**Kick-off memo: mecanum gel-bead gun car**

Our retail customers want a radio-controlled toy for children who already own an ordinary RC car. It is a small car on four mecanum wheels, so that it can also slide sideways and spin on the spot. On top is a powered turret with a gun that shoots soaked gel beads. We plan 30,000 a year. Price decides the sale: this is a cheap mass-market toy.

**Targets**
- Standing with the gun ahead, it fits 420 x 230 x 370 mm (length, width, height) and weighs no more than 2.1 kg.
- It drives at 0.4 m/s or more and climbs a 1 in 10 doorway ramp.
- Each wheel can rise at least 14 mm at a rug edge or sill while the others stay down.
- A hard landing puts 100 N on one wheel. Nothing may stay bent or broken.
- The turret covers at least 300 degrees, at 45 degrees a second or faster. The gun aims from 5 degrees below level to 15 above.
- It fires at least 2 beads a second and reaches 3 m with the gun level. Bead energy stays under the toy limit of 0.08 J.
- Beads are the common 7 to 8 mm kind. A filling is at least 60.
- Supply is 3.7 V nominal, with half an hour of mixed play per charge, charged from a household USB-C lead. The battery door must need a tool.

**Use**
Indoors and on dry patios. Wet beads drip inside the toy, and children turn the turret and gun by hand.

**Making**
We have moulding, press and assembly shops. The usual toy-trade suppliers are open to us: die casters, spring makers, turners, wire formers, extruders, rubber moulders, printers, motor and electronics houses, and fastener firms.

**Design reasoning**

**1. Loads from floor, child and beads**

I take the car at 1.9 kg, a little under its limit. That is 1.9 × 9.81 / 4 = 4.7 N a wheel at rest, against 100 N in a hard landing. On the ramp, gravity asks 1.9 N. I allow 8% rolling drag, another 1.5 N, so each wheel needs 3.4 / 4 × 0.045 m = 0.038 N m.

**2. Wheels that hand over smoothly**

The wheels are 90 mm across and 40 wide, on a 220 mm wheelbase and 164 mm track. Each has nine barrel rollers at 45 degrees. A tyre 36 mm long covers 2 × atan(18 × sin 45° / 37) = 38 of the 40 degrees between rollers. Eight rollers of that length would leave a 7 degree gap, and twelve would add 12 rollers to the car. The rollers are acetal cores with TPE moulded over them, on 2 mm pins. Two screwed PA6-GF30 halves trap the pins.

**3. Four wheels that stay on the floor**

A rigid frame is cheaper, but on an uneven floor one wheel lifts, and a mecanum car then steers wrongly. So each wheel hangs on a swing arm. Its 20 degree swing lifts the axle 16.7 mm.

Motors in the chassis would need jointed shafts out to moving wheels, so each arm is its own gearbox. A motor lying across the arm takes 27 mm of body and 9.5 mm of shaft, about 40 mm with walls. Laid along the arm and driving a crown gear, it fits in 25.1 mm.

Both arms of an axle share one 4 mm rod through the tray. The wheel's overhang bends it by about 40 N mm per newton, which is 40 / 6.28 mm³ = 6.4 MPa. At 100 N that is 640 MPa. Mild steel would bend, and so would plain C45, so the rod must be C45 hardened to 42 HRC. The hardening isn't in the model yet.

The shock must carry (4.7 − 1.4 N of wheel) × 44.7 / 27.4 = 5.4 N. Its 0.5 N/mm spring is squeezed 9.5 mm, which gives 4.8 N. Six turns of the collar raise this to 7.0 N. Friction alone damps it.

**4. A frame that is open for wires**

- The tray is 1.5 mm aluminium 5052, pierced and folded in a progressive die.
- Four extruded 6063 posts carry the deck and the shocks' upper eyes. One section, drilled in a jig, serves all four corners.
- The deck is ribbed PA6-GF30 and forms the turret's bearing ring.

**5. A turret that children will force**

The turret runs on a ring of 35 mm radius, and its gear also retains it from below. Lugs stop it at 175 degrees each way. Endless turning would need a slip ring, but 350 degrees needs only slack wire through the hollow journal.

Yaw and pitch each have a slip clutch that jumps at about 40 N mm. At the turret that is 40 × 84/12 = 280 N mm, so a hand turns the clutch before it breaks teeth: 40 / 3 mm = 13 N puts about 26 MPa on the pinion's teeth, and acetal bears about 60. In pitch, the drive sits in the gun, and its pinion walks along a sector fixed to the yoke.

**6. Air, not flywheels**

From a muzzle 216 mm up, a bead falls for 0.21 s, so 3 m takes 14 m/s. A pair of 25 mm flywheels would give that at 11,000 rpm, but they grip a wet bead only by friction, and need a second drive to feed it. A spring piston can be cocked and fed by one motor, so air blows the bead out.

- A five-tooth sector gear draws the piston back 21 mm and lets it go. In the 18 mm bore that moves 5.3 cm³ of air.
- The main spring is of 0.7 mm wire, 82 mm long when free, and has 0.166 N/mm. Squeezed 20.4 mm at rest and 41.4 mm when drawn, it gives a shot 0.166 × 30.9 × 21 = 108 mJ. One of 0.8 mm wire and 78 mm would give 166 mJ, and with the loosest piston ring that brings a bead close to the limit of 0.08 J.
- A cam on the same gear draws the nozzle back, so that the next bead drops.
- A soft silicone lip holds the bead until the air arrives.
- Side ports from 80 mm along the barrel vent it, so that the bead isn't sucked back.
- The piston's ring is 40 Shore A, as a harder one drags too much. The piston lands on a rubber buffer.

The funnel holds 28 cm³. At 60% packing and 0.21 cm³ a bead, that is about 80 beads. A stirrer on the nozzle breaks bead arches at every shot.

**7. What each axis needs and gets**

All seven motors are size 130, in three windings.

| Axis | Ratio | Needs | Rated / peak |
|---|---|---|---|
| Wheel | 3.6 × 3 × 3 × 3 = 97 | 0.038 N m | 0.06 / 0.2 |
| Yaw | 4.2 × 3 × 3 × 7 = 265 | 0.45 kg × 9.81 × 0.3 × 34 mm = 0.045 N m | 0.07 / 0.21 |
| Pitch | 3.6 × 3 × 3 × 9.33 = 302 | 0.4 kg, 10 mm off balance: 0.039 N m | 0.08 / 0.24 |
| Firing | 3.6 × 3 × 5 = 54 | 6.9 N × 8 mm = 0.055, about 0.10 N m with friction | 0.07 / 0.17 |

The firing load peaks only at the end of each draw. The reduction gears are module 0.5, in acetal and nylon, most of them on 3 mm steel pins. One crown gear serves six places and one step gear eleven.

**8. Water and current**

The funnel has an eave over its rim. A gutter in the gun leads drips past the firing motor and out through the belly. Turret base and deck have drains, and kerbs surround the sockets in the control box's roof. The turret's lead hangs in a drip loop. Board and charger module are lacquered, as a drip across the cell's supply could burn a bare board or set off the gun.

One 1,300 mAh cell feeds everything, through one FR4 board in the control box that carries the radio controller and the motors' switches. At a mean 2.6 A it lasts 1.3 / 2.6 = 0.5 h. Each wheel motor has a keyed two-wire lead with slack for the arm's swing. Six wires climb through the turret, where a slot passes their plug.

**How the pieces are made**

- **Injection moulding:** housings, gears, wheels and gun parts. At 30,000 a year tools pay. Housings part at a flat seam, with about 1 degree of draft, coved floors, and gates off running faces.
- **Cold heading:** axles and shock rods, which are stepped pins.
- **Turning:** the threaded shock tubes.
- **Sawn tube:** cylinder, air tube, inner barrel, cross tubes and buffer.
- **Coiling:** the springs.
- **Bought:** motors, cell, charger module, switch, speaker, lamp, plugs, pins, clips, screws and O-ring.

**Order of assembly**

1. Press pinions on the motors. Build arms, rollered wheels and shocks aside.
2. Load the gun's gear case, close it, put in the main spring from the rear and lock its guide by a quarter turn.
3. Close the gun shells round case, funnel, barrel and lamp. Fit the yoke arms and turret base.
4. Screw the deck to its posts, set the turret on it, then fit turret gear and yaw drive from below.
5. Lacquer the soldered board and its charger module, with their contacts masked, and build them into the control box. Screw the box into the tray, lower the deck in, and bolt the posts.
6. Offer up the arms, push the pivot rods through, clip them, bolt on the shocks, and turn their collars down by two turns.
7. Fit each wheel and its hub cap by one central screw. Put in the cell and shut its door.

For service, a wheel comes off with one screw. An arm comes off after its wheel, by a clip of its rod, the shock's lower bolt and the motor's plug.

**Check against the brief**

- **Size:** met. It is 376 x 207 x 326 mm with the gun level, and 331 high with the muzzle fully down.
- **Mass:** not shown. The 1.9 kg is assumed, so the pieces have to be added up against 2.1 kg.
- **Speed:** to be tested. 120 rpm, close to no load, gives 0.57 m/s.
- **Ramp:** to be tested. Rated torque is 0.06 N m against 0.038.
- **Wheel rise:** met, 16.7 mm at every wheel once the collars are set. With the collars backed off, as drawn, the car settles by about 2 mm on an assumed mass, which leaves 14.7 against 14. Two turns of the collars win that back, and assembly must set them.
- **100 N landing:** not met as modelled, with a rod of plain C45. Hardened, the pivot rod holds nearly twice that, but moulded arms and roller pins are unproven. Their stresses have to be worked out, then the car drop-tested.
- **Turret:** range met, 350 degrees. The speed is to be tested: 68 × (1 − 0.045 / 0.21) = 53 degrees a second against 45.
- **Gun angle:** met, 9 degrees down to 19 up.
- **Fire rate:** to be tested. I estimate at least 2.4 a second, and 2.1 with the tightest piston ring.
- **Reach:** to be tested. The stronger spring would give 23 m/s, so this one gives about 23 × √(108 / 166) = 18.5 m/s. Over a fall of 0.21 s that is 3.9 m before air drag, and a tight ring will shorten it further. Below 3 m, the ring needs a closer tolerance.
- **Bead energy:** to be tested first. I estimate 0.04 J, and 0.08 × 108 / 166 = 0.052 J with the loosest ring. An 8 mm bead has 0.27 cm³ against 0.21, so at the same speed it would carry 0.067 J. Before release even the loosest ring must prove to stay well below the limit with any bead of 7 to 8 mm, or the main spring is weakened further. Reach is then tested with the tightest ring and the same beads.
- **Bead size:** to be tested. The 8.6 mm feed passes the largest beads, but they must squeeze into a 7.5 mm barrel. If they jam or burst, its bore must grow.
- **Filling:** to be tested. It is about 80 beads of 7.4 mm, but only about 60 of 8 mm, as the stirrer takes some of the room. If fewer go in, the funnel must be enlarged.
- **Supply and play time:** 3.7 V met. Half an hour stays open, as it has no reserve for an ageing cell. An 18650 of more capacity must go in, and then be tested.
- **USB-C charging and tool-locked door:** met, by the charger module's socket and the door's M3 screw.
- **Price:** not costed. It decides the sale, so pieces, tools and assembly must be priced before release.

Some weak spots are unsolved. The car drains but is not sealed, so it must be run with dripping beads, and any contact that gets wet needs a cover. A very long burst with the tightest ring may trip the firing motor's 0.75 A fuse. Either a larger fuse must be found that still trips at a stall, or the ring must drag less.

design.py (build123d, millimetres) builds the pieces and their assembly, and ends with product, the parts list, where each made piece names the folder of its shop programs. Its other words: bodies: what moves as one, the first standing still; joins: how the copies of a body hold; joints: a tree, each at 0 in the pose drawn; stops: copies that meet at the end of a range; loops: pins that close a linkage; couples: gears, screws, belts and cables; followers: pushed along until they touch; rolls: how it runs on the floor; springs: their two ends; cables: drawn only; order: each copy with the way it comes from, and how far; show: about six seconds of the product at work; along: threaded on before the wire is fixed; bends: pressed aside as the other moves; yearly: how many are made in a year; spec: the ratings, loads, sizes and flows of such a product; drives: what moves each axis; tools: tool points with their payload. Part 1 of 4:

FILE: design.py
"""Mecanum-wheel toy car with a gel-bead turret. The barrel points to -x; the yaw axis stands at x = y = 0."""

from collections import defaultdict
from functools import cache
from math import acos, atan2, cos, degrees, dist, hypot, pi, radians, sin, tan

from build123d import *


DRAFT, RIB_DRAFT = 1.0, 0.6
WALL, THIN = 2.0, 1.6  # shells; gear cases and ribs
PLAY = 0.1
COVE, NOTCH_DRAFT = 0.8, 4  # in the inside corners of housings; on the sides of notches in a seam, where the mould shuts on itself
SMALL_PILOT, SMALL_CLEAR, SMALL_HEAD, SMALL_BOSS = 1.7, 2.4, 4.6, 4.6  # for 2.2 tapping screws
LARGE_PILOT, LARGE_CLEAR, LARGE_HEAD, LARGE_BOSS = 2.3, 3.2, 6.0, 6.0  # for 2.9 tapping screws and M3

# Gears, shared by all seven drives
MODULE, SHIFT, BACKLASH = 0.5, 0.2, 0.06
PINION_Z, CROWN_Z, BIG_Z, SMALL_Z, CLUTCH_Z = 10, 36, 42, 14, 12
PIN_D, PIN_SEAT, PIN_BORE, PIN_BOSS = 3.0, 3.02, 3.1, 6.0
STEP_GAP = MODULE * (BIG_Z + SMALL_Z) / 2
STEP_HUB, STEP_UNDER, STEP_FACE, STEP_TOP, STEP_RISE = -1.5, 0.2, 2.4, 7.5, 4.9
HUB_D, THRUST_D, GATE_SINK = 7, 5, 0.6  # a hub bears on the smaller thrust face, and has its gate outside that; other gates are sunk
OUTPUT_GATE_R, GATE_WELL = 6.3, 2.4
CROWN_FOOT, CROWN_TOP, FIRST_STEP = -4.6, 1.85, -1.5  # heights above the motor's axis
CROWN_PLAY, END_PLAY = 0.05, 0.2  # behind a crown gear, whose thrust face sets its mesh; at the other hubs
CLUTCH_RING, CLUTCH_NECK, CLUTCH_TOP, CLUTCH_JOURNAL, CLUTCH_ROOM = 3.4, 6.2, 11.2, 7.6, 7.8
CLUTCH_NOTCHES, CLUTCH_DEPTH, CLUTCH_ARM = 24, 0.5, (6.35, 7.2)
MOTOR_D, MOTOR_FLATS, MOTOR_CAN, MOTOR_LENGTH, MOTOR_SHAFT = 20, 15, 25, 27, 9.5  # size 130 can
MOTOR_BACK, MOTOR_NOSE, PINION_AT, PINION_FACE, TAB_X = 15, 6, 2.5, 5, 7.5

# Wheels
WHEEL_R, WHEEL_HALF, AXLE_X, WHEEL_Y = 45, 20, 110, 82
ROLLERS, ROLLER_RING, ROLLER_ANGLE = 9, 37, 45
ROLLER_HALF, TYRE_HALF, CORE_END, CORE_WAIST, ROLLER_PIN_D, ROLLER_PIN_L = 20, 18, 4.3, 4.7, 2, 45
CORE_KEY = (6, 1)  # radius and half width of the collar that keys the tyre
STAR_TIP, STAR_VALLEY, STAR_ANGLE, DRUM_R, WEB = 41, 28.5, 18.5, 25, 2.4
HEX_AF, HUB_TOP, WHEEL_SCREW_R, SPOKES = 6, 8, 15, 5
CAP_FLOOR, CAP_DISH, CAP_RIM, CAP_TOP, PEG_R, PEG_WAY = 9.5, 11, 17, 21.5, 20, 60

# Swing arms: X toward the axle's end, Y up, Z out to the wheel, from the axle on the seam
ARM_Y, ARM_TILT, ARM_SWING = 40, 13, 20
ARM_END, ARM_TAIL, ARM_STEP, ARM_HALF, ARM_SIDE, ARM_BULGE, ARM_NOSE = 13.3, -58, -43, 13.5, 9.1, 16, 29.45
ARM_PIVOT, ARM_EYE, ARM_LUG = (-49, 13.5), (-7, 27), (-50, -15.8)
ARM_SCREWS, ARM_SCREW_SEAT, ARM_SPIGOT = [(-25.5, 9.3), (-25.5, -9.3)], 3, 4.2
ARM_PIN, ARM_PIN_FOOT, ARM_PIN_L = (-STEP_GAP, 0), -7.8, 22
OUTPUT_AT, OUTPUT_UNDER, OUTPUT_FACE = 6.2, 0.2, 4.7
AXLE_FOOT, AXLE_D, AXLE_HEX, AXLE_THREAD = -7.7, 5, 10, 6.5
AXLE_GROOVE, AXLE_CLIP_AT, AXLE_CLIP_T = 4, OUTPUT_AT + OUTPUT_FACE, 0.7  # for a DIN 6799 clip
AXLE_TOP = WHEEL_Y - ARM_Y - WEB
CHEEK, FORK_GAP = 3, 6

# Frame
SHEET, BEND_R, TRAY_Z, TRAY_TOP, TRAY_Y, FLOOR_X = 1.5, 1.5, 46, 73, 51, 48
TRAY_SCREW_Z, TRAY_SPARE = 68.5, [(-50, 53.5), (0, 53.5), (50, 53.5)]
POST_X, POST_Y, POST_W, POST_DEEP, POST_WALL, POST_LEG, POST_PITCH, POST_PORT = 40, 35.5, 25, 7, 2, 1.6, 16, 3.6
POST_FOOT, POST_TOP, SHOCK_Z = 63.5, 135.4, 113.5
ROD_D, ROD_L, CLIP_WIRE, CLIP_Y = 4, 108, 0.8, TRAY_Y + 0.8
DECK_X, DECK_Y, DECK_FOOT, DECK_TOP, DECK_PLATE = 63, 42.5, 134, 140, 3
RING_R, RING_TOP, JOURNAL_R, JOURNAL_FOOT, STOP_R = 35, 146, 12, 133.2, 25
BOX_X, BOX_Y, BOX_FOOT, BOX_SEAM, BOX_TOP = 25, 46, TRAY_Z + SHEET, 49.3, 79
BOX_SCREWS = [(x, y) for x in (-20.5, 20.5) for y in (-42, 42)]
CELL_X, CELL_D, CELL_L, WELL_Y, WELL_TOP = -11, 18.4, 68, 37.2, 66.2
DOOR = [(-22.2, -36.3), (-17.5, -40), (0.2, -40), (0.2, 10.5), (19.5, 10.5), (19.5, 35.5), (15.5, 39.5), (-16, 39.5), (-22.2, 33.3)]
DOOR_FOOT, DOOR_SCREW, DOOR_TONGUE, INSERT_D, INSERT_L, RETAINER = BOX_FOOT - 2.5, (-10.5, 35.6), (-15, -42, -7, -38), 4, 4, (6, 0.5)
SPEAKER_AT, SPEAKER_D, SWITCH_Z = (14.5, -26), 14, BOX_SEAM + 6.4
BOARD_X, BOARD_Y, BOARD_Z, BOARD_T = 22, 38, 70.6, 1.6
BOARD_SCREWS = [(x, y) for x in (-18, 18) for y in (-17, 17)]
SOCKETS = [(-14, -32), (14, -32), (14, 32), (-14, 32), (0, -32)]  # four wheels and yaw
TURRET_SOCKET, CELL_SOCKET, SWITCH_PADS, LOGIC_PADS, SPEAKER_PADS = (0, 32), (7.5, 19.5), (6.5, -1), (6.5, -5.5), (17.5, -11.5)
CHARGER_X, CHARGER_Y, CHARGER_W, CHARGER_T, CHARGE_WINDOW = 9.5, 6.5, 12, 0.8, (14, 6.6)  # the window has room for a USB-C plug's grip

# Shocks, along their axis from the upper eye
SHOCK_Y, EYE_W, BUSH_D = ARM_Y + FORK_GAP / 2, 5, 4.6
CUP_FLOOR, CUP_END, SPRING_FROM, SPRING_TO, TUBE_FLOOR, TUBE_END, SHOCK_ROD_END = 8, 13, 16.5, 55, 39, 41, 64
TUBE_TOP, TUBE_THREAD_END, TUBE_PITCH, TUBE_BORE, TUBE_NECK, TUBE_GUIDE, PRELOAD_TURNS = 9.5, 22, 0.75, 6.5, 8.9, 3.1, 6
TUBE_D, SHOCK_SPRING_D, SHOCK_WIRE, SHOCK_FREE, SHOCK_ROD_D, SHOCK_ROD_HEAD = 10, 15, 1.0, 48, 3, (6.3, 2)

# Yaw drive
TURRET_Z, TURRET_GEAR_FOOT, TURRET_GEAR_TOP, YAW_RANGE = 84, 128.5, 133, 175
YAW_PIN_R = MODULE * (TURRET_Z + CLUTCH_Z) / 2
YAW_CLUTCH_AT, YAW_FLOOR, YAW_LEDGE, YAW_PIN_FOOT, YAW_PIN_L = 122, 108.3, 116, 106, 30
YAW_FIRST_AT = YAW_CLUTCH_AT + STEP_HUB - END_PLAY - STEP_TOP
YAW_SECOND_AT = YAW_FIRST_AT + STEP_RISE
YAW_MOTOR_WAY, YAW_SLEEVE_FOOT, YAW_EAR = -110, 100, 2
YAW_SCREWS = [(-20, -20), (-20, 20), (41, 0)]
TURRET_SCREW_R, WIRE_HOLE, PLUG_WAY = 7.7, 9, (5.2, 14.6)  # the gun's lead goes through with its 4.5 x 13.8 plug on
DECK_DRAINS, BASE_DRAINS, DRAIN_D = [(-28, -12), (-28, 12)], [(-20, 0), (20, 0)], 3

# Turret and gun: X to the rear, Y up, Z to the near side, from the pitch axis
PITCH_AT, PITCH_POSE, PITCH_RANGE = (2, 0, 205), 1, (-10, 18)
BASE_FOOT, BASE_FLOOR, YOKE_IN, YOKE_OUT, YOKE_BOSS, YOKE_SEAT = RING_TOP, 148, 24.4, 30, 35, 31
YOKE_SCREWS, YOKE_SCREW_Y = (-12, 8), 19
PITCH_STOP_R, PITCH_STOP_WAY, PITCH_STOP_D = 34, 185, 8
TRUNNION_D, TRUNNION_HEX, TRUNNION_TOP = 11, 7, 29.2
GUN_SIDE, COWL_SIDE, BORE_Y, LAMP_Y, LAMP_X, FILL_X, FILL_D, COWL_TOP, MAST_X = 23, 19, 11, -10, -92, -30, 22, 67, 36.5
MUZZLE_X, MUZZLE_WAIST, SLEEVE_X, BARREL_TIP, BARREL_FLANGE, BARREL_R, BARREL_TAIL = -223, -184, -167, -180, (-83.4, -81.4), 10.5, -76
GUN_SCREWS, GUN_SCREW_SEAT = [(-52, 37.6), (-50, -25.6), (75.2, -21.4), (56, 41), (30, 37)], 4
CASE_IN, CASE_OUT = 12.3, 13.9
CASE_PEGS, CASE_PAD, PEG_D, PEG_SEAT, PEG_SLOT = [(18, -12), (-58, -8)], (46, 16), 4, 4.15, 5.4  # the first peg has a round seat, the second a slot
CASE_SCREWS = [(-36, 19.2), (78.3, -7.2), (-35, -22), (22, -3.8), (60, -22)]
PITCH_Z, PITCH_MOTOR_Z, PITCH_PIN_WAY, PITCH_STEP_WAY = 112, -4.7, 194.5, -41
SECTOR_AT, SECTOR_Z, SECTOR_TEETH, SECTOR_WHEEL_Z, SECTOR_REST, SECTOR_HALF, CAM_R = (55, -4.5), 16, 5, 60, 228, 2.3, 9.6
FIRE_MOTOR_Z, FIRE_STEP_WAY, SECTOR_WHEEL_AT, SECTOR_HEX, GUN_PIN_L = CASE_IN - (MOTOR_FLATS + PLAY) / 2, 224, 6.9, 6, 26  # the motor lies on the case's wall, which holds its pinion in mesh
FIRE_PINION_Z, FIRE_HUB = 12, -2.7
CYLINDER_X, CYLINDER_L, CYLINDER_D, CYLINDER_BORE = 7.5, 33, 20, 18
PISTON_X, PISTON_END, PISTON_SEAT, PISTON_STROKE, SEAL_X, SEAL, SEAL_ROOT = 11.5, 56, 19, 23, 14.5, (14, 2), 14.5
BUFFER_D, BUFFER_BORE, BUFFER_L, BUFFER_PROUD = 12, 8, 3.7, 1.5
CASE_REAR, GUIDE_X, MAIN_SPRING_D, MAIN_WIRE, MAIN_FREE = 84, 80.6, 9, 0.7, 82
FEED_X, FEED_D, BEAD_BORE, TEE, TEE_D, TEE_TOP, TUBE_X, TUBE_L, TUBE_OD = -18.5, 8.6, 7.5, (-41, -8.8), 12, 22, -29, 193, 9.5
LIP_X, LIP_BORE, TUBE_PORTS, PORT_D, TUBE_LEAD = -23.1, 6.8, (80, 85, 90, 95), 2.5, 0.5
NOZZLE, NOZZLE_D, NOZZLE_FLANGE, NOZZLE_STROKE, TAPPET_X, TAPPET_Y, TAPPET_LUG, LUG_TOP = (LIP_X - 0.1, -4), 8.3, (-7.2, -5.7), 9.6, TEE[1], (-1, 0.8), (54.5, 57), 4.9
AIR_TUBE_X, AIR_TUBE_L, AIR_TUBE_D, AIR_TUBE_BORE = -8, 18, 5, 4
RETURN_X, RETURN_Z, RETURN_D, RETURN_WIRE, RETURN_FREE = (57, 80.4), -7.8, 4.4, 0.4, 33
RATCHET, PAWL_AT, FUNNEL_RIM, FUNNEL_X = (4.8, 5.9), (73.5, -10), 52, (-51, 28)
FUNNEL_FOOT, STIRRER_T, STIRRER_TOP, STIRRER_TAIL, GUIDE_HUB, GUIDE_LUGS = 23.3, 3, 35, 7, 9.4, (3.6, 13)


def polar(r, angle, about=(0, 0)):
    return (about[0] + r * cos(radians(angle)), about[1] + r * sin(radians(angle)))


def heading(a, b):
    return degrees(atan2(b[1] - a[1], b[0] - a[0]))


def turn(point, angle, about=(0, 0)):
    return polar(dist(about, point), heading(about, point) + angle, about)


def on_arm(point):
    """Where a point of a rear arm lies, as (x, z)."""
    x, z = turn(point, -ARM_TILT)
    return (AXLE_X + x, WHEEL_R + z)


PIVOT, SHOCK_TOP, SHOCK_FOOT = on_arm(ARM_PIVOT), (POST_X + POST_PITCH / 2, SHOCK_Z), on_arm(ARM_EYE)
SHOCK_L = dist(SHOCK_TOP, SHOCK_FOOT)
SHOCK_STROKE = SHOCK_L - dist(SHOCK_TOP, turn(SHOCK_FOOT, ARM_SWING, PIVOT))
YAW_PINS = [(YAW_PIN_R, 0), polar(YAW_PIN_R, degrees(acos(1 - STEP_GAP**2 / (2 * YAW_PIN_R**2))))]
YAW_MOTOR = polar(MODULE * (BIG_Z + PINION_Z) / 2, YAW_MOTOR_WAY, YAW_PINS[0])
YAW_CAP_SCREWS = [polar(14.2, YAW_MOTOR_WAY + way, YAW_MOTOR) for way in (-90, 90)]
TURRET_SCREWS = [polar(TURRET_SCREW_R, way) for way in (45, 135, 225, 315)]
PITCH_PIN = polar(MODULE * (PITCH_Z + CLUTCH_Z) / 2, PITCH_PIN_WAY)
PITCH_STEP = polar(STEP_GAP, PITCH_STEP_WAY, PITCH_PIN)
FIRE_STEP = polar(MODULE * (SECTOR_WHEEL_Z + FIRE_PINION_Z) / 2, FIRE_STEP_WAY, SECTOR_AT)
FIRE_CROWN = polar(STEP_GAP, 180, FIRE_STEP)
CUT = Mode.SUBTRACT
ALONG_X, ALONG_Y = Plane.YZ, Plane(origin=(0, 0, 0), x_dir=(1, 0, 0), z_dir=(0, 1, 0))
BORE = Plane(origin=(0, BORE_Y, 0), x_dir=(0, 1, 0), z_dir=(1, 0, 0))


# ---------------------------------------------------------------- sketches and drafted features


def rect(x0, y0, x1, y1):
    return [(x0, y0), (x1, y0), (x1, y1), (x0, y1)]


def around(at, w, h):
    return rect(at[0] - w / 2, at[1] - h / 2, at[0] + w / 2, at[1] + h / 2)


def strip(a, b, w):
    way = heading(a, b)
    return [polar(w / 2, way - 90, a), polar(w / 2, way - 90, b), polar(w / 2, way + 90, b), polar(w / 2, way + 90, a)]


def hexagon(across, clock=0):
    return [polar(across / 2 / cos(pi / 6), 60 * k + clock) for k in range(6)]


def inset(points, by):
    """The polygon with its sides moved inward, all by one amount or each by its own."""
    count, moved = len(points), []
    by = by if isinstance(by, list) else [by] * count
    way = 1 if sum(a[0] * b[1] - b[0] * a[1] for a, b in zip(points, points[1:] + points[:1])) > 0 else -1
    for k, (x, y) in enumerate(points):
        n, m = polar(1, heading(points[k - 1], (x, y)) + 90 * way), polar(1, heading((x, y), points[(k + 1) % count]) + 90 * way)
        cross = n[0] * m[1] - n[1] * m[0]
        moved.append((x + (by[k - 1] * m[1] - by[k] * n[1]) / cross, y + (by[k] * n[0] - by[k - 1] * m[0]) / cross))
    return moved


def sketch(points, z=0, r=0):
    """A polygon at height z; r rounds all corners, or those that a dict names by their number."""
    face = Face(Wire.make_polygon([(x, y, z) for x, y in points]))
    for k, radius in (r if isinstance(r, dict) else dict.fromkeys(range(len(points)), r) if r else {}).items():
        face = face.fillet_2d(radius, [face.vertices().sort_by_distance((*points[k], z))[0]])
    return face


def lofted(*levels, r=0, mode=Mode.ADD, plane=Plane.XY):
    """A ruled loft through (outline, z) levels."""
    add(plane * Solid.make_loft([sketch(points, z, r).outer_wire() for points, z in levels], ruled=True), mode=mode)


def pad(outlines, z0, z1, draft=DRAFT, r=0, mode=Mode.ADD, plane=Plane.XY):
    """Extrudes one outline, or a list of them, from z0 to z1, narrowing by the draft."""
    lean = abs(z1 - z0) * tan(radians(draft))
    tip_r = {k: v - lean for k, v in r.items()} if isinstance(r, dict) else r and r - lean
    outlines = outlines if isinstance(outlines[0], list) else [outlines]
    add([plane * Solid.make_loft([sketch(o, z0, r).outer_wire(), sketch(inset(o, lean), z1, tip_r).outer_wire()], ruled=True) for o in outlines], mode=mode)


def pocket(outlines, z0, z1, draft=DRAFT, r=0, plane=Plane.XY):
    pad(outlines, z0, z1, draft, r, CUT, plane)


def rib(outlines, tip, root, plane=Plane.XY):
    """Ribs that have the outline at their tip and thicken toward the root."""
    pad(outlines, tip, root, -RIB_DRAFT, plane=plane)


def peg(places, d, z0, z1, draft=0.0, mode=Mode.ADD, plane=Plane.XY):
    """Round features of diameter d at z0, narrowing toward z1."""
    high, way = abs(z1 - z0), (0, 0, 1 if z1 > z0 else -1)
    seats = [Plane(origin=(*at, z0), z_dir=way) for at in (places if isinstance(places, list) else [places])]
    tip = d / 2 - high * tan(radians(draft))
    add([plane * (Solid.make_cone(d / 2, tip, high, s) if draft else Solid.make_cylinder(d / 2, high, s)) for s in seats], mode=mode)


def boss(places, d, tip, root, plane=Plane.XY):
    peg(places, d, tip, root, -RIB_DRAFT, plane=plane)


def hole(places, d, mouth, floor, draft=0.0, plane=Plane.XY):
    peg(places, d, mouth, floor, draft, CUT, plane)


def pilot(places, d, mouth, floor):
    """A deep cored hole for a tapping screw."""
    hole(places, d + 0.1, mouth, floor, RIB_DRAFT)


def lead_in(places, d, mouth, way, size=0.4):
    """A chamfer at the mouth of a hole that runs up (1) or down (-1) from there."""
    hole(places, d + 2 * size, mouth, mouth + way * (size + 0.2), 45)


def spigot(places, d, high, mode=Mode.ADD):
    """A tapered pilot on the seam of a case half; cut, its seat in the other half."""
    room = PLAY if mode == CUT else 0
    peg(places, d + room, 0, high + room * high / abs(high), 8, mode)


def waisted(at, d, z0, z1):
    """A bore cored from both ends, with its size in the middle."""
    for end in (z0, z1):
        hole(at, d, (z0 + z1) / 2, end, -RIB_DRAFT)


def turned(profile, mode=Mode.ADD, plane=Plane.XY, r=0):
    """Revolves an (r, z) profile about the plane's normal."""
    revolve(plane * (Plane.XZ * sketch(profile, r=r)), Axis(plane.origin, plane.z_dir), mode=mode)


def trim(z0, z1):
    """Keeps what lies between two heights."""
    add(Solid.make_box(600, 600, z1 - z0, Plane(origin=(-300, -300, z0))), mode=Mode.INTERSECT)


def cove(z, r=COVE):
    """Rounds the corners in which the walls meet the floor at height z."""
    fillet(edges().filter_by_position(Axis.Z, z - 0.01, z + 0.01), r)


def cove_roots(z, r=COVE / 2):
    """Rounds the roots of the bosses and ribs that stand free on the floor at height z, but for the smallest."""
    floor = faces().filter_by_position(Axis.Z, z - 0.01, z + 0.01).sort_by(SortBy.AREA)[-1]
    fillet([edge for root in floor.inner_wires() if root.length > 8 for edge in root.edges()], r)


def round_room(places, d, mouth, floor):
    """Drafted round rooms with coved floors."""
    foot = d / 2 - abs(mouth - floor) * tan(radians(RIB_DRAFT))
    for at in places:
        turned([(0, floor), (foot, floor), (d / 2, mouth), (0, mouth)], CUT, Plane(origin=(*at, 0)), r={1: COVE})


def groove_sketch(points, z, width):
    """A panel line along a polyline."""
    return Face(Wire.make_polygon([(x, y, z) for x, y in points], close=False).offset_2d(width / 2, Kind.INTERSECTION))


def gear_sketch(count, z, shift, module=MODULE, teeth=None, backlash=BACKLASH):
    """Involute teeth of 20 degrees, the first on +X; with teeth, only so many, on the root circle."""
    pitch, pressure = module * count / 2, radians(20)
    base, tip, root = pitch * cos(pressure), pitch + module * (1 + shift), pitch - module * (1.25 - shift)
    thick = module * (pi / 2 + 2 * shift * tan(pressure)) - backlash

    def half(r):
        roll = acos(min(base / r, 1))
        return degrees(thick / (2 * pitch) + tan(pressure) - pressure - tan(roll) + roll)

    def point(r, angle):
        return Vector(*polar(r, angle), z)

    low, edges, total = base if base > root + 0.05 else root, [], teeth or count
    for k in range(total):
        at, following = 360 * k / count, 360 * (k + 1) / count if k < total - 1 else 360
        rise, fall = ([point(r, at + side * half(r)) for r in (low, (low + tip) / 2, tip)] for side in (-1, 1))
        feet = point(root, at - half(low)), point(root, at + half(low))
        edges += [Edge.make_three_point_arc(*rise), Edge.make_line(rise[2], fall[2]), Edge.make_three_point_arc(*fall[::-1])]
        edges += [Edge.make_line(feet[0], rise[0]), Edge.make_line(fall[0], feet[1])] if low > root else []
        edges.append(Edge.make_three_point_arc(feet[1], point(root, (at + following) / 2), point(root, following - half(low))))
    return Face(Wire(edges))


def teeth(count, z0, z1, shift, **more):
    extrude(gear_sketch(count, z0, shift, **more), z1 - z0, dir=(0, 0, 1))


# ---------------------------------------------------------------- gears


def make_motor_pinion():
    with BuildPart() as pinion:
        teeth(PINION_Z, 0, PINION_FACE, SHIFT)
        hole((0, 0), 1.95, 0, PINION_FACE)  # pressed on the knurl of the 2 mm motor shaft
    return pinion.part


def make_crown_gear():
    """Z is measured from the axis of the motor that drives it."""
    pitch_r, level = MODULE * CROWN_Z / 2, -MODULE * (PINION_Z / 2 + SHIFT)
    root, tip, shoulder = level - 1.25 * MODULE, level + 0.9 * MODULE, CROWN_TOP - GATE_SINK
    with BuildPart() as gear:
        peg((0, 0), 2 * pitch_r + 2, CROWN_FOOT, root)
        tooth = Solid.extrude(ALONG_X * sketch([(-0.55, root), (0.55, root), (0.13, tip), (-0.13, tip)], pitch_r - 0.4), (1.3, 0, 0))
        with PolarLocations(0, CROWN_Z):
            add(tooth)
        teeth(SMALL_Z, root, shoulder, SHIFT)
        peg((0, 0), THRUST_D, shoulder, CROWN_TOP)
        waisted((0, 0), PIN_BORE, CROWN_FOOT, CROWN_TOP)
    return gear.part


def make_step_gear(pinion=SMALL_Z, hub=STEP_HUB):
    with BuildPart() as gear:
        teeth(BIG_Z, STEP_UNDER, STEP_FACE, -SHIFT)
        teeth(pinion, STEP_FACE, STEP_TOP, SHIFT)
        peg((0, 0), HUB_D, hub, STEP_UNDER)
        waisted((0, 0), PIN_BORE, hub, STEP_TOP)
    return gear.part


def make_firing_gear():
    """A step gear with a smaller pinion; its longer hub keeps it out of the other gears' places."""
    return make_step_gear(FIRE_PINION_Z, FIRE_HUB)


def make_output_gear():
    with BuildPart() as gear:
        teeth(BIG_Z, OUTPUT_UNDER, OUTPUT_FACE - OUTPUT_UNDER, -SHIFT)
        hole((0, 0), 16.5, OUTPUT_FACE, 2.2, DRAFT)
        peg((0, 0), AXLE_D + 4, 0, OUTPUT_FACE)
        hole((OUTPUT_GATE_R, 0), GATE_WELL, OUTPUT_UNDER, OUTPUT_UNDER + GATE_SINK, 20)
        hole((0, 0), AXLE_D - 0.05, 0, OUTPUT_FACE)  # pressed on the axle's knurl, home against its clip
    return gear.part


def make_clutch_wheel():
    """Notches with 25 degree ramps inside its rim take the noses of the clutch pinion."""
    with BuildPart() as wheel:
        teeth(BIG_Z, 0, CLUTCH_RING, -SHIFT)
        pocket([polar(CLUTCH_ROOM + CLUTCH_DEPTH * (1 - k % 2), 180 * k / CLUTCH_NOTCHES) for k in range(2 * CLUTCH_NOTCHES)], 1, CLUTCH_RING, -RIB_DRAFT)
        turned([(0, STEP_HUB), (THRUST_D / 2, STEP_HUB), (HUB_D / 2 + 0.3, 0), (0, 0)])
        hole((0, 0), THRUST_D + 0.8, 1, 1 - GATE_SINK, 10)  # room for the pinion's gate
        waisted((0, 0), PIN_BORE, STEP_HUB, 1)
    return wheel.part


def make_clutch_pinion():
    """Four arms give way, and their noses jump at about 40 N mm, when a hand forces the turret or the gun."""
    (inner, outer), pitch, flank, tip = CLUTCH_ARM, 360 / CLUTCH_NOTCHES, 7, CLUTCH_ROOM + CLUTCH_DEPTH - 0.04
    noses = [[polar(r, way + side + off) for r, off in ((inner + 0.4, -flank), (CLUTCH_ROOM, -flank), (tip, 0), (CLUTCH_ROOM, flank), (inner + 0.4, flank))] for way in (0, 180) for side in (-pitch, pitch)]
    gaps = [[polar(r, way + side * (pitch - flank)) for r, side in ((5, -1), (9, -1), (9, 1), (5, 1))] for way in (0, 180)]
    with BuildPart() as pinion:
        peg((0, 0), 2 * outer, 1, CLUTCH_RING)
        hole((0, 0), 2 * inner, 1, CLUTCH_RING)
        pad(noses, 1, CLUTCH_RING, 0)
        pocket(gaps, 1, CLUTCH_RING, 0)
        pad(around((0, 0), 2.4, inner + outer), 1, CLUTCH_RING, 0)
        peg((0, 0), CLUTCH_JOURNAL + 0.05, 1, CLUTCH_NECK, RIB_DRAFT)
        teeth(CLUTCH_Z, CLUTCH_NECK, CLUTCH_TOP, SHIFT)
        waisted((0, 0), PIN_BORE, 1, CLUTCH_TOP)
    return pinion.part


# ---------------------------------------------------------------- wheels

ROLLER_WAY = Vector(0, sin(radians(ROLLER_ANGLE)), cos(radians(ROLLER_ANGLE)))
WHEEL_SCREWS = [polar(WHEEL_SCREW_R, way) for way in (30, 150, 270)]


CORE_SKIN = [(CORE_END + 0.03, TYRE_HALF), (CORE_WAIST, CORE_KEY[1]), (CORE_KEY[0] - 0.03, CORE_KEY[1]), (CORE_KEY[0], 0)]


def make_roller_core():
    with BuildPart() as core:
        bore = ROLLER_PIN_D / 2 + 0.06
        turned([(bore, 0), (bore + 0.2, ROLLER_HALF), (CORE_END - 0.5, ROLLER_HALF), (CORE_END, ROLLER_HALF - 0.5), *CORE_SKIN])
        mirror(about=Plane.XY)
    return core.part


def make_roller_tyre():
    """The barrel's outline follows the wheel's rolling circle; a seam runs round its waist."""
    def r(along):
        return WHEEL_R - hypot(ROLLER_RING, along * sin(radians(ROLLER_ANGLE))) - 0.03 * along**2 / 100

    with BuildPart() as tyre:
        with BuildSketch(Plane.XZ):
            with BuildLine():
                Polyline((r(TYRE_HALF), TYRE_HALF), *CORE_SKIN, (r(0) - 0.25, 0), (r(0.3), 0.3))
                ThreePointArc(*[(r(s), s) for s in (0.3, TYRE_HALF / 2, TYRE_HALF)])
            make_face()
        revolve(axis=Axis.Z)
        mirror(about=Plane.XY)
    return tyre.part


def star_point():
    """One point's lug, leaning square to its roller, and the facet that joins it to the next point."""
    pitch = 360 / ROLLERS
    tip, valley = Vector(*polar(STAR_TIP, STAR_ANGLE), WHEEL_HALF), Vector(*polar(STAR_VALLEY, STAR_ANGLE + pitch / 2), WHEEL_HALF)
    pin_end = Vector(ROLLER_RING, 0, 0) + ROLLER_WAY * (ROLLER_PIN_L / 2 + 1.3)
    face = Plane(origin=tip, z_dir=(pin_end - tip).cross(valley - tip))
    corner = Vector(*polar(36, STAR_ANGLE + 17), 0)
    corner = face.intersect(Axis(corner, (0, 0, 1)))
    with BuildPart() as lug:
        pad([(tip.X - 1.2, tip.Y - 1.6), (42.3, 15), (39, 19.6), (corner.X - 0.6, corner.Y + 0.4), (valley.X - 1.3, valley.Y + 0.1), (valley.X - 0.6, valley.Y - 1.6)], 9, WHEEL_HALF, DRAFT, r={1: 3.6, 2: 3.6})
        split(bisect_by=face, keep=Keep.BOTTOM)
        split(bisect_by=face.offset(-3.2), keep=Keep.TOP)
        split(bisect_by=Plane(origin=Vector(ROLLER_RING, 0, 0) + ROLLER_WAY * (ROLLER_HALF + 0.25), z_dir=ROLLER_WAY), keep=Keep.TOP)
        reach = valley + (Vector(*polar(STAR_TIP, STAR_ANGLE + pitch), WHEEL_HALF) - valley) * 0.62
        middle = (reach + corner) / 2
        add(Solid.extrude(Face(Wire.make_polygon([middle + (v - middle) * 1.15 for v in (valley, corner, reach)])), (0, 0, -2.6)))
        trim(10.5, WHEEL_HALF)  # blunts the lug's lower edge
        y, z, half = (ROLLER_WAY * (ROLLER_PIN_L / 2 + 0.04)).Y, (ROLLER_WAY * (ROLLER_PIN_L / 2 + 0.04)).Z, (ROLLER_PIN_D / 2 + 0.04) * ROLLER_WAY.Y
        seat = [(y - half, z + half), (y + half, z - half), (y + half + 0.06, z - 6), (y - 6, z - 6), (y - 6, z - 6 + 2 * half)]
        pocket(seat, ROLLER_RING - ROLLER_PIN_D / 2 - 0.03, ROLLER_RING + ROLLER_PIN_D / 2 + 0.03, 0, plane=ALONG_X)  # the pin drops in as the halves close
    return lug.part


@cache
def make_wheel_half_a():
    """Two of these, back to back, make a wheel: each one's bosses meet the other's holes."""
    pitch, under = 360 / ROLLERS, WHEEL_HALF - WEB
    star = [polar(r, STAR_ANGLE + pitch * k + way) for k in range(ROLLERS) for r, way in ((STAR_TIP, 0), (STAR_VALLEY, pitch / 2))]
    point = star_point()
    with BuildPart() as half:
        pad(inset(star, 0.06), under, WHEEL_HALF)
        with PolarLocations(0, ROLLERS):
            add(point)
        peg((0, 0), 2 * (DRUM_R + WEB), under + 1, 0, DRAFT)
        turned([(0, WEB), (DRUM_R - 0.3, WEB), (DRUM_R, WHEEL_HALF - 0.6), (DRUM_R + 0.6, WHEEL_HALF), (0, WHEEL_HALF)], CUT, r={1: WEB / 2})
        boss((0, 0), 10.5, HUB_TOP, WEB)
        boss(WHEEL_SCREWS, LARGE_BOSS, HUB_TOP, WEB)
        rib([strip(polar(4.5, way), polar(WHEEL_SCREW_R - 2, way), 1.2) for way in (30, 150, 270)], HUB_TOP - 2, WEB)
        pocket(hexagon(HEX_AF + 0.14), HUB_TOP, WEB, 0.5)
        lead_in((0, 0), HEX_AF, HUB_TOP, -1, 0.8)
        hole([(0, 0)] + [(x, -y) for x, y in WHEEL_SCREWS], LARGE_CLEAR, 0, WEB)
        hole(WHEEL_SCREWS, LARGE_PILOT, 0, HUB_TOP)
        peg(polar(PEG_R, PEG_WAY), 3, 0, -1.6)  # clocks the halves
        hole(polar(PEG_R, -PEG_WAY), 3.1, 0, WEB)
    return half.part


def make_wheel_half_b():
    return mirror(make_wheel_half_a(), Plane.XZ)


def make_hub_cap():
    rim = DRUM_R - 0.2
    with BuildPart() as cap:
        spokes = [strip(polar(4.6, 72 * k + side * 9), polar(19, 72 * k + side * 13), 1.5) for k in range(SPOKES) for side in (-1, 1)]
        pad(spokes, CAP_DISH, CAP_TOP - 1.5)
        turned([(0, 14.4), (5.5, 14.4), (19.6, 19.6), (19.6, CAP_TOP), (0, CAP_TOP)], CUT)
        pad([[polar(4.6, 72 * k - 9), polar(17.5, 72 * k - 13), polar(17.5, 72 * k + 13), polar(4.6, 72 * k + 9)] for k in range(SPOKES)], CAP_DISH, CAP_DISH + 2.6)
        turned([(17.3, CAP_DISH - 1), (19.9, CAP_TOP - 2), (26, CAP_TOP - 2), (26, CAP_DISH - 1)], CUT)
        turned([(16, CAP_DISH), (17.8, CAP_DISH), (20, CAP_TOP - 2.2), (rim - 1.8, CAP_TOP - 2.2), (rim - 1.7, CAP_RIM), (rim, CAP_RIM), (rim - 0.1, CAP_TOP - 0.8), (rim - 0.9, CAP_TOP),
                (22.6, CAP_TOP), (22.2, CAP_TOP - 0.6), (21.6, CAP_TOP - 0.6), (21.2, CAP_TOP - 0.2), (19.4, CAP_TOP - 0.6), (18.2, CAP_TOP - 2)])
        turned([(0, HUB_TOP), (5.2, HUB_TOP), (5.5, CAP_DISH), (5.3, 14.6), (4.7, 15.2), (0, 15.2)])
        hole((0, 0), 7, 15.2, CAP_FLOOR, DRAFT)
        hole((0, 0), LARGE_CLEAR, HUB_TOP, CAP_FLOOR)
    return cap.part


# ---------------------------------------------------------------- swing arms, each a gear case

ARM = rect(ARM_TAIL, -ARM_HALF, ARM_END, ARM_HALF)
ARM_GEAR_ROOM = rect(ARM_STEP, -ARM_HALF, ARM_END, ARM_HALF)
ARM_CHEEK = [(ARM_EYE[0] - 7, ARM_HALF - 1), (ARM_EYE[0] + 4.5, ARM_HALF - 1), (ARM_EYE[0] + 4.5, ARM_EYE[1] + 4.5), (ARM_EYE[0] - 4.5, ARM_EYE[1] + 4.5)]
ARM_CHEEK_R, ARM_WIRES = {2: 4, 3: 4}, (ARM_TAIL, -TAB_X)


@cache
def arm_skin(side):
    """The outside of the outer (1) or the inner (-1) half."""
    with BuildPart() as skin:
        pad(ARM, 0, side * ARM_SIDE, r=2)
        if side > 0:
            pad(ARM_GEAR_ROOM, 0, ARM_BULGE, r=2)
            peg((0, 0), 8.6, ARM_BULGE, ARM_NOSE, DRAFT)
        peg(ARM_PIVOT, ROD_D + 3.4, 0, side * ARM_SIDE, DRAFT)
        peg(ARM_LUG, 5.6, 0, ARM_SCREW_SEAT if side > 0 else -7.5, DRAFT)
        cheek = (FORK_GAP, FORK_GAP + CHEEK) if side > 0 else (0, -CHEEK)
        pad(ARM_CHEEK, *cheek, r=ARM_CHEEK_R)
    return skin.part


def arm_inside(side):
    """What both halves share: the room, the motor's cradle, the pivot's tube and the wires' way."""
    floor = side * (ARM_SIDE - 1.5)
    pocket(inset(ARM, THIN), 0, floor, r=1.2)
    cove(floor)
    if side > 0:
        pocket(inset(ARM_GEAR_ROOM, THIN), 0, ARM_BULGE - THIN, r=1.2)
        cove(ARM_BULGE - THIN)
    boss(ARM_PIVOT, ROD_D + 2.8, 0, floor)
    for y0, y1 in ((MOTOR_D / 2 + 0.1, ARM_HALF - 1), (1 - ARM_HALF, -MOTOR_D / 2 - 0.1)):
        rib(rect(-52.6, y0, -51.4, y1), 0, floor)
        rib(rect(-35.6, y0, -34.4, y1), 0, ARM_BULGE - THIN if side > 0 else floor)
    nose = ARM_PIN[0] - MOTOR_BACK
    rib(rect(nose + 0.2, -8, nose + 1.4, 8), 0, ARM_BULGE - THIN if side > 0 else floor)  # seats the motor's nose, and so holds the pinion in mesh
    hole((0, 0), MOTOR_NOSE + 0.06, nose - 1, nose + 2, plane=ALONG_X)
    hole(ARM_PIVOT, ROD_D + 0.15, side * ARM_SIDE, 0, -0.5)
    lead_in(ARM_PIVOT, ROD_D + 0.15, side * ARM_SIDE, -side)
    hole(ARM_EYE, LARGE_CLEAR, 0, side * 12)
    hole((ARM_WIRES[1], 0), 3.4, ARM_TAIL - 1, ARM_TAIL + THIN + 0.3, plane=ALONG_X)


@cache
def make_arm_outer_a():
    skin, ceiling = arm_skin(1), ARM_BULGE - THIN
    clip_face, pin_face = AXLE_CLIP_AT + AXLE_CLIP_T + PLAY, FIRST_STEP + STEP_RISE + STEP_TOP + END_PLAY
    with BuildPart() as half:
        add(skin)
        arm_inside(1)
        boss((0, 0), AXLE_D + 3.4, clip_face, ceiling)
        boss(ARM_PIN, AXLE_D + 2.6, pin_face, ceiling)
        boss(ARM_SCREWS, 6.6, 0, ceiling)
        hole((0, 0), AXLE_D + 0.1, ARM_NOSE, OUTPUT_AT, -0.5)
        hole(ARM_PIN, PIN_SEAT, OUTPUT_AT, ARM_PIN_FOOT + ARM_PIN_L + 0.2)
        lead_in(ARM_PIN, PIN_SEAT, pin_face, 1)
        spigot(ARM_SCREWS, ARM_SPIGOT, 1, CUT)
        hole(ARM_SCREWS, SMALL_HEAD - 0.2, ARM_SCREW_SEAT, ARM_BULGE, -0.5)
        hole(ARM_SCREWS + [ARM_LUG], SMALL_CLEAR, 0, ARM_SCREW_SEAT)
        pocket(rect(ARM_LUG[0] - 2.4, -20, ARM_LUG[0] + 2.4, 0.2 - ARM_HALF), ARM_SCREW_SEAT, ARM_SIDE, -DRAFT)
    return half.part


@cache
def make_arm_inner_a():
    skin, floor, hub_face = arm_skin(-1), 1.5 - ARM_SIDE, FIRST_STEP + STEP_HUB - END_PLAY
    with BuildPart() as half:
        add(skin)
        arm_inside(-1)
        boss((0, 0), PIN_BOSS, hub_face - GATE_SINK, floor)
        boss((0, 0), THRUST_D, hub_face, hub_face - GATE_SINK)
        boss(ARM_PIN, PIN_BOSS, CROWN_FOOT - CROWN_PLAY, floor)
        boss(ARM_SCREWS, 6.6, 0, floor)
        spigot(ARM_SCREWS, ARM_SPIGOT, 1)
        hole((0, 0), PIN_BORE, 0, AXLE_FOOT - 0.3)
        hole(ARM_PIN, PIN_SEAT, 0, ARM_PIN_FOOT)
        lead_in((0, 0), PIN_BORE, hub_face, -1, 0.3)
        lead_in(ARM_PIN, PIN_SEAT, CROWN_FOOT - CROWN_PLAY, -1, 0.3)
        hole(ARM_SCREWS, SMALL_PILOT, 1, floor)
        hole(ARM_LUG, SMALL_PILOT, 0, -7.5)
    return half.part


def make_arm_outer_b():
    return mirror(make_arm_outer_a(), Plane.YZ)


def make_arm_inner_b():
    return mirror(make_arm_inner_a(), Plane.YZ)


AXLE_SHANK = [(0, AXLE_FOOT), (PIN_D / 2 - 0.3, AXLE_FOOT), (PIN_D / 2, AXLE_FOOT + 0.3), (PIN_D / 2, OUTPUT_AT - 0.1), (AXLE_D / 2, OUTPUT_AT + 0.9), (AXLE_D / 2, AXLE_TOP - AXLE_HEX)]


def make_axle():
    """Its clip takes the wheel's pull, and its hexagon the push, each against the outer half of the arm."""
    with BuildPart() as axle:
        turned(AXLE_SHANK + [(0, AXLE_TOP - AXLE_HEX)])
        turned(rect(AXLE_GROOVE / 2, AXLE_CLIP_AT, AXLE_D, AXLE_CLIP_AT + AXLE_CLIP_T + 0.05), CUT)
        pad(hexagon(HEX_AF), AXLE_TOP - AXLE_HEX, AXLE_TOP, 0)
        hole((0, 0), 3, AXLE_TOP, AXLE_TOP - AXLE_THREAD)  # M3
        turned([(0, AXLE_TOP), (1.25, AXLE_TOP), (1.25, AXLE_TOP - AXLE_THREAD - 1.5), (0, AXLE_TOP - AXLE_THREAD - 2.25)], CUT)
    return axle.part


# ---------------------------------------------------------------- shocks: X along the shock, Z through the eyes


def make_shock_cap(thread=TUBE_D):
    with BuildPart() as cap:
        for side in (1, -1):
            peg((0, 0), 9, 0, side * EYE_W / 2, DRAFT)
            pad([(2, -3.6), (7, -4.4), (7, 4.4), (2, 3.6)], 0, side * 1.9)
        turned([(0, 6), (4.8, 6), (6.6, 7.4), (6.8, CUP_END), (0, CUP_END)], plane=ALONG_X)
        hole((0, 0), TUBE_D - TUBE_PITCH, CUP_END, CUP_FLOOR, plane=ALONG_X)
        hole((0, 0), thread, CUP_END, TUBE_TOP - 0.3, plane=ALONG_X)  # M10 x 0.75
        hole((0, 0), BUSH_D + 0.15, -EYE_W / 2, EYE_W / 2)
    return cap.part


def make_shock_tube():
    r, neck = TUBE_D / 2, TUBE_NECK / 2
    with BuildPart() as tube:
        turned([(TUBE_BORE / 2, TUBE_TOP), (r - 0.5, TUBE_TOP), (r, TUBE_TOP + 0.5), (r, TUBE_THREAD_END), (neck, TUBE_THREAD_END + r - neck), (neck, TUBE_END - 0.4), (neck - 0.4, TUBE_END),
                (TUBE_GUIDE / 2, TUBE_END), (TUBE_GUIDE / 2, TUBE_FLOOR), (TUBE_BORE / 2, TUBE_FLOOR)])
    return tube.part


def make_shock_collar(thread=TUBE_D, draft=0):
    """Backed off, the spring just carries the car; six turns down, where the thread runs out, it presses half as hard again."""
    with BuildPart() as collar:
        peg((0, 0), 16, SPRING_FROM, CUP_END, DRAFT)
        hole([polar(8.3, 22.5 * k) for k in range(16)], 1.5, CUP_END, SPRING_FROM - 1)
        peg((0, 0), SHOCK_SPRING_D - 2 * SHOCK_WIRE - 0.3, SPRING_FROM, SPRING_FROM + 1, DRAFT)
        hole((0, 0), thread, SPRING_FROM + 1, CUP_END, draft)  # M10 x 0.75
    return collar.part


SHOCK_ROD = [(0, TUBE_FLOOR - SHOCK_ROD_HEAD[1]), (SHOCK_ROD_HEAD[0] / 2 - 0.3, TUBE_FLOOR - SHOCK_ROD_HEAD[1]), (SHOCK_ROD_HEAD[0] / 2, TUBE_FLOOR - SHOCK_ROD_HEAD[1] + 0.3), (SHOCK_ROD_HEAD[0] / 2, TUBE_FLOOR),
             (SHOCK_ROD_D / 2, TUBE_FLOOR), (SHOCK_ROD_D / 2, SHOCK_ROD_END - 0.4), (SHOCK_ROD_D / 2 - 0.4, SHOCK_ROD_END), (0, SHOCK_ROD_END)]

def make_shock_rod():
    with BuildPart() as rod:
        turned(SHOCK_ROD)
    return rod.part


def make_shock_foot():
    bump = TUBE_END + SHOCK_STROKE  # meets the tube at the end of the arm's swing
    with BuildPart() as foot:
        for side in (1, -1):
            peg((SHOCK_L, 0), 8, 0, side * EYE_W / 2, DRAFT)
            pad(rect(SHOCK_ROD_END, -2.8, SHOCK_L - 2, 2.8), 0, side * 1.9)
        turned([(0, bump), (3.2, bump), (3.4, SPRING_TO - 1.4), (6.3, SPRING_TO - 1), (6.3, SPRING_TO), (8, SPRING_TO + 0.03), (8, SPRING_TO + 1.2), (5, SPRING_TO + 2.4), (3.4, SPRING_TO + 4.5), (3, SHOCK_ROD_END + 1.5), (0, SHOCK_ROD_END + 1.5)], plane=ALONG_X)
        hole((0, 0), SHOCK_ROD_D - 0.03, bump, SHOCK_ROD_END, plane=ALONG_X)
        waisted((SHOCK_L, 0), LARGE_CLEAR, -EYE_W / 2, EYE_W / 2)
    return foot.part


STAND_OFF = SHOCK_Y - EYE_W / 2 - PLAY - POST_Y
BUSH_L = STAND_OFF + EYE_W + 2 * PLAY


def make_shock_bush():
    with BuildPart() as bush:
        peg((0, 0), 8.4, 0, STAND_OFF, DRAFT)
        peg((0, 0), BUSH_D, STAND_OFF, BUSH_L)
        waisted((0, 0), 3.05, 0, BUSH_L)
    return bush.part


def coil(d, wire, length):
    with BuildPart() as spring:
        peg((0, 0), d, 0, length)
        hole((0, 0), d - 2 * wire, 0, length)
    return spring.part


def make_shock_spring():
    return coil(SHOCK_SPRING_D, SHOCK_WIRE, SPRING_TO - SPRING_FROM)


# ---------------------------------------------------------------- frame

WALL_FOOT = TRAY_Z + SHEET + BEND_R + 0.8
TRAY_WALL = [(FLOOR_X, WALL_FOOT), (66, WALL_FOOT), (71, TRAY_TOP)]  # one end, as (x, z)
TRAY_HOLES = [(side * x, TRAY_SCREW_Z) for side in (-1, 1) for x in (POST_X - POST_PITCH / 2, POST_X + POST_PITCH / 2)] + TRAY_SPARE
TRAY_PIVOTS, ROD_CLEAR = [(side * PIVOT[0], PIVOT[1]) for side in (-1, 1)], ROD_D + 0.15
TRAY_WINDOW, TRAY_CORNER = inset(DOOR, -0.3), 1.5
SOUND_HOLE = 8


def make_tray():
    edge = TRAY_Z + SHEET + BEND_R
    wall = [(FLOOR_X, edge), *TRAY_WALL, *[(-x, z) for x, z in TRAY_WALL[::-1]], (-FLOOR_X, edge)]
    with BuildPart() as tray:
        with BuildSketch(Plane.YZ):
            with Locations((0, TRAY_Z + 10)):
                RectangleRounded(2 * TRAY_Y, 20, BEND_R + SHEET)
                RectangleRounded(2 * (TRAY_Y - SHEET), 20 - 2 * SHEET, BEND_R, mode=CUT)
        extrude(amount=FLOOR_X, both=True)
        trim(TRAY_Z, edge)
        for y in (TRAY_Y - SHEET, -TRAY_Y):
            extrude(Plane.XZ * sketch(wall, y, dict.fromkeys((2, 3, 4, 5), TRAY_CORNER)), SHEET, dir=(0, -1, 0))
        hole(TRAY_HOLES, LARGE_CLEAR, -TRAY_Y, TRAY_Y, plane=Plane.XZ)
        hole(TRAY_PIVOTS, ROD_CLEAR, -TRAY_Y, TRAY_Y, plane=Plane.XZ)
        pocket(TRAY_WINDOW, TRAY_Z, BOX_FOOT, 0, r=2)
        hole(BOX_SCREWS, LARGE_CLEAR, TRAY_Z, BOX_FOOT)
        hole(SPEAKER_AT, SOUND_HOLE, TRAY_Z, BOX_FOOT)
    return tray.part


def post_section():
    """A channel with a screw port down its middle; the back lies on y = 0."""
    with BuildSketch() as section:
        Rectangle(POST_W, POST_DEEP, align=(Align.CENTER, Align.MIN))
        with Locations((0, POST_WALL)):
            Rectangle(POST_W - 2 * POST_LEG, POST_DEEP, align=(Align.CENTER, Align.MIN), mode=CUT)
        Rectangle(5.4, POST_DEEP - 1, align=(Align.CENTER, Align.MIN))
        with Locations((0, POST_PORT)):
            Circle(LARGE_PILOT / 2, mode=CUT)
            Rectangle(1.3, POST_DEEP, align=(Align.CENTER, Align.MIN), mode=CUT)
        fillet(section.vertices().filter_by(lambda v: abs(v.X) > 2), 0.4)
    return section.sketch


POST_HOLES = [(side * POST_PITCH / 2, z - POST_FOOT) for side in (-1, 1) for z in (TRAY_SCREW_Z, SHOCK_Z)]


def make_post():
    section = post_section()
    with BuildPart() as post:
        extrude(section, POST_TOP - POST_FOOT)
        hole(POST_HOLES, LARGE_CLEAR, 0, -POST_WALL, plane=Plane.XZ)
    return post.part


SPACER_L = TRAY_Y - SHEET - POST_Y


def make_post_spacer():
    eyes = [(side * POST_PITCH / 2, 0) for side in (-1, 1)]
    with BuildPart() as spacer:
        peg(eyes, 7.6, 0, SPACER_L, RIB_DRAFT)
        pad(around((0, 0), POST_PITCH, 2.2), 0, SPACER_L, RIB_DRAFT)
        hole(eyes, LARGE_CLEAR + 0.25, 0, SPACER_L, 0.5)
    return spacer.part


def make_pivot_rod():
    with BuildPart() as rod:
        Cylinder(ROD_D / 2, ROD_L)
        chamfer(rod.edges().filter_by(GeomType.CIRCLE), 0.4)
        hole([(0, side * CLIP_Y) for side in (-1, 1)], 1, -ROD_D, ROD_D, plane=ALONG_X)
    return rod.part


CROSS_TUBE = (6, 0.9, 2 * (ARM_Y - ARM_SIDE) - 0.4)  # across, wall, length


def make_cross_tube():
    d, wall, length = CROSS_TUBE
    with BuildPart() as tube:
        Cylinder(d / 2, length)
        Hole(d / 2 - wall)
    return tube.part


BOX = rect(-BOX_X, -BOX_Y, BOX_X, BOX_Y)
SOCKET_W, TURRET_SOCKET_W, SOCKET_DEEP, SOCKET_H = 6, 14, 4.5, 8  # JST PH, 2.0 pitch
CELL_SOCKET_H, CELL_SOCKET_W, CELL_SOCKET_X, CELL_LATCH = 17.5, 12.7, (-1.9, 2.5), -5.6  # Micro-Fit, 3.0 pitch, from its row of pins
CHARGE_Z = BOARD_Z + BOARD_T + CHARGER_T + 1.6


@cache
def box_skin():
    with BuildPart() as skin:
        pad(BOX, BOX_SEAM, BOX_TOP, r=3)
        fillet(skin.faces().sort_by(Axis.Z)[-1].edges(), 0.8)
    return skin.part


def charge_window():
    with BuildPart() as window:
        pad(around((CHARGER_Y, CHARGE_Z - 0.1), *CHARGE_WINDOW), BOX_X - 3, BOX_X + 20, -DRAFT, 2, plane=ALONG_X)
    return window.part


def switch_window():
    with BuildPart() as window:
        pad(rect(-9.5, BOX_SEAM, 9.5, SWITCH_Z + 6.35), BOX_X - 3, BOX_X + 20, -DRAFT, plane=ALONG_X)
    return window.part


def make_control_box():
    skin, port, notch, ceiling = box_skin(), charge_window(), switch_window(), BOX_TOP - WALL
    windows = [around(at, SOCKET_W + 1, SOCKET_DEEP + 1) for at in SOCKETS] + [around(TURRET_SOCKET, TURRET_SOCKET_W + 1, SOCKET_DEEP + 1)]
    with BuildPart() as box:
        add(skin)
        pocket(inset(BOX, WALL), BOX_SEAM, ceiling, r=1.2)
        boss(BOX_SCREWS, LARGE_BOSS, BOX_SEAM, ceiling)
        boss(BOARD_SCREWS, SMALL_BOSS, BOARD_Z + BOARD_T, ceiling)
        pilot(BOX_SCREWS, LARGE_PILOT, BOX_SEAM, ceiling - 4)
        hole(BOARD_SCREWS, SMALL_PILOT, BOARD_Z, ceiling + 0.8)
        pad([inset(window, -1.2) for window in windows], BOX_TOP, BOX_TOP + 0.8)  # kerbs keep drops on the roof out of the sockets
        pocket(windows, ceiling, BOX_TOP + 0.8, -DRAFT)
        add(port, mode=CUT)  # for the charging plug
        add(notch, mode=CUT)  # for the 19 x 12.7 rocker switch
    return box.part


def make_box_base():
    """The cell's well, and beside its end a bay in which finger and thumb reach the plug."""
    left, right, end = CELL_X - CELL_D / 2 - 0.5, CELL_X + CELL_D / 2 + 0.5, CELL_L + 0.6 - WELL_Y
    well = [(left, -WELL_Y), (right, -WELL_Y), (right, 12), (18, 12), (18, 36), (-5, 36), (-5, end), (left, end)]
    (x, y), (x0, y0, x1, _) = CELL_SOCKET, DOOR_TONGUE
    with BuildPart() as base:
        pad(BOX, BOX_FOOT, BOX_SEAM, r=3)
        pad(inset(well, [0] + [-THIN] * (len(well) - 1)), BOX_SEAM, BOX_SEAM + 2, r=2)  # the cove round the well runs out before the door's tongue
        fillet(base.faces().filter_by(Plane.XY).sort_by(Axis.Z)[1].inner_wires()[0].edges(), COVE)
        pad(inset(well, -THIN), BOX_SEAM, WELL_TOP + THIN, r=2)
        boss(DOOR_SCREW, 2 * INSERT_D, BOX_FOOT + 8, BOX_SEAM)
        peg(SPEAKER_AT, SPEAKER_D + 2.2, BOX_SEAM, BOX_SEAM + 2.5, DRAFT)
        pad([around((12, side * (BOX_Y - WALL - 0.8)), 8, 1.4) for side in (-1, 1)], BOX_SEAM, BOX_SEAM + 2)
        pocket(well, BOX_FOOT, WELL_TOP, r=1.2)
        cove(WELL_TOP)
        hole(SPEAKER_AT, SPEAKER_D + 0.1, BOX_SEAM, BOX_SEAM + 2.5)
        hole([SPEAKER_AT] + [polar(3.2, 60 * k, SPEAKER_AT) for k in range(6)], 1.6, BOX_FOOT, BOX_SEAM)
        hole(DOOR_SCREW, INSERT_D, BOX_FOOT, BOX_FOOT + INSERT_L)
        hole(DOOR_SCREW, LARGE_CLEAR, BOX_FOOT, BOX_FOOT + 6.5)
        hole(BOX_SCREWS, LARGE_CLEAR, BOX_FOOT, BOX_SEAM)
        pocket(rect(x0 - 0.5, y0 - 0.8, x1 + 0.5, 0.5 - WELL_Y), BOX_FOOT, BOX_SEAM)
        pocket(rect(x + CELL_LATCH - 0.8, y - CELL_SOCKET_W / 2 - 0.5, x + CELL_SOCKET_X[1] + 0.8, y + CELL_SOCKET_W / 2 + 0.5), WELL_TOP - COVE, WELL_TOP + THIN, r=1)
    return base.part


def make_battery_door():
    """Its tongue hooks over the tray's floor; at the other end a retaining washer keeps the screw in it."""
    tongue = rect(*DOOR_TONGUE)
    with BuildPart() as door:
        pad(DOOR, BOX_FOOT, DOOR_FOOT, r=2)
        pad([around((CELL_X + side * 8.4, 0), 1.4, 50) for side in (-1, 1)], BOX_FOOT, BOX_FOOT + 2.8)
        lofted((tongue, BOX_FOOT), (inset(tongue, [0.2, 0.1, 1.6, 0.1]), BOX_FOOT + 1.2))
        hole(DOOR_SCREW, LARGE_CLEAR, DOOR_FOOT, BOX_FOOT)
        hole(DOOR_SCREW, RETAINER[0] + 0.1, BOX_FOOT, BOX_FOOT - RETAINER[1])
    return door.part


def make_main_board():
    with BuildPart() as board:
        pad(rect(-BOARD_X, -BOARD_Y, BOARD_X, BOARD_Y), 0, BOARD_T, 0)
        hole(BOARD_SCREWS, SMALL_CLEAR, 0, BOARD_T)
    return board.part


POST_SCREWS = [(sx * POST_X, sy * (POST_Y - POST_PORT)) for sx in (-1, 1) for sy in (-1, 1)]


def yaw_lug(way, reach):
    """One of the two lugs that end the turret's turn, before its wires twist too far.."""
    return [polar(r, way + side * (180 - YAW_RANGE) / 2) for r, side in ((STOP_R, -1), (reach, -1), (reach, 1), (STOP_R, 1))]
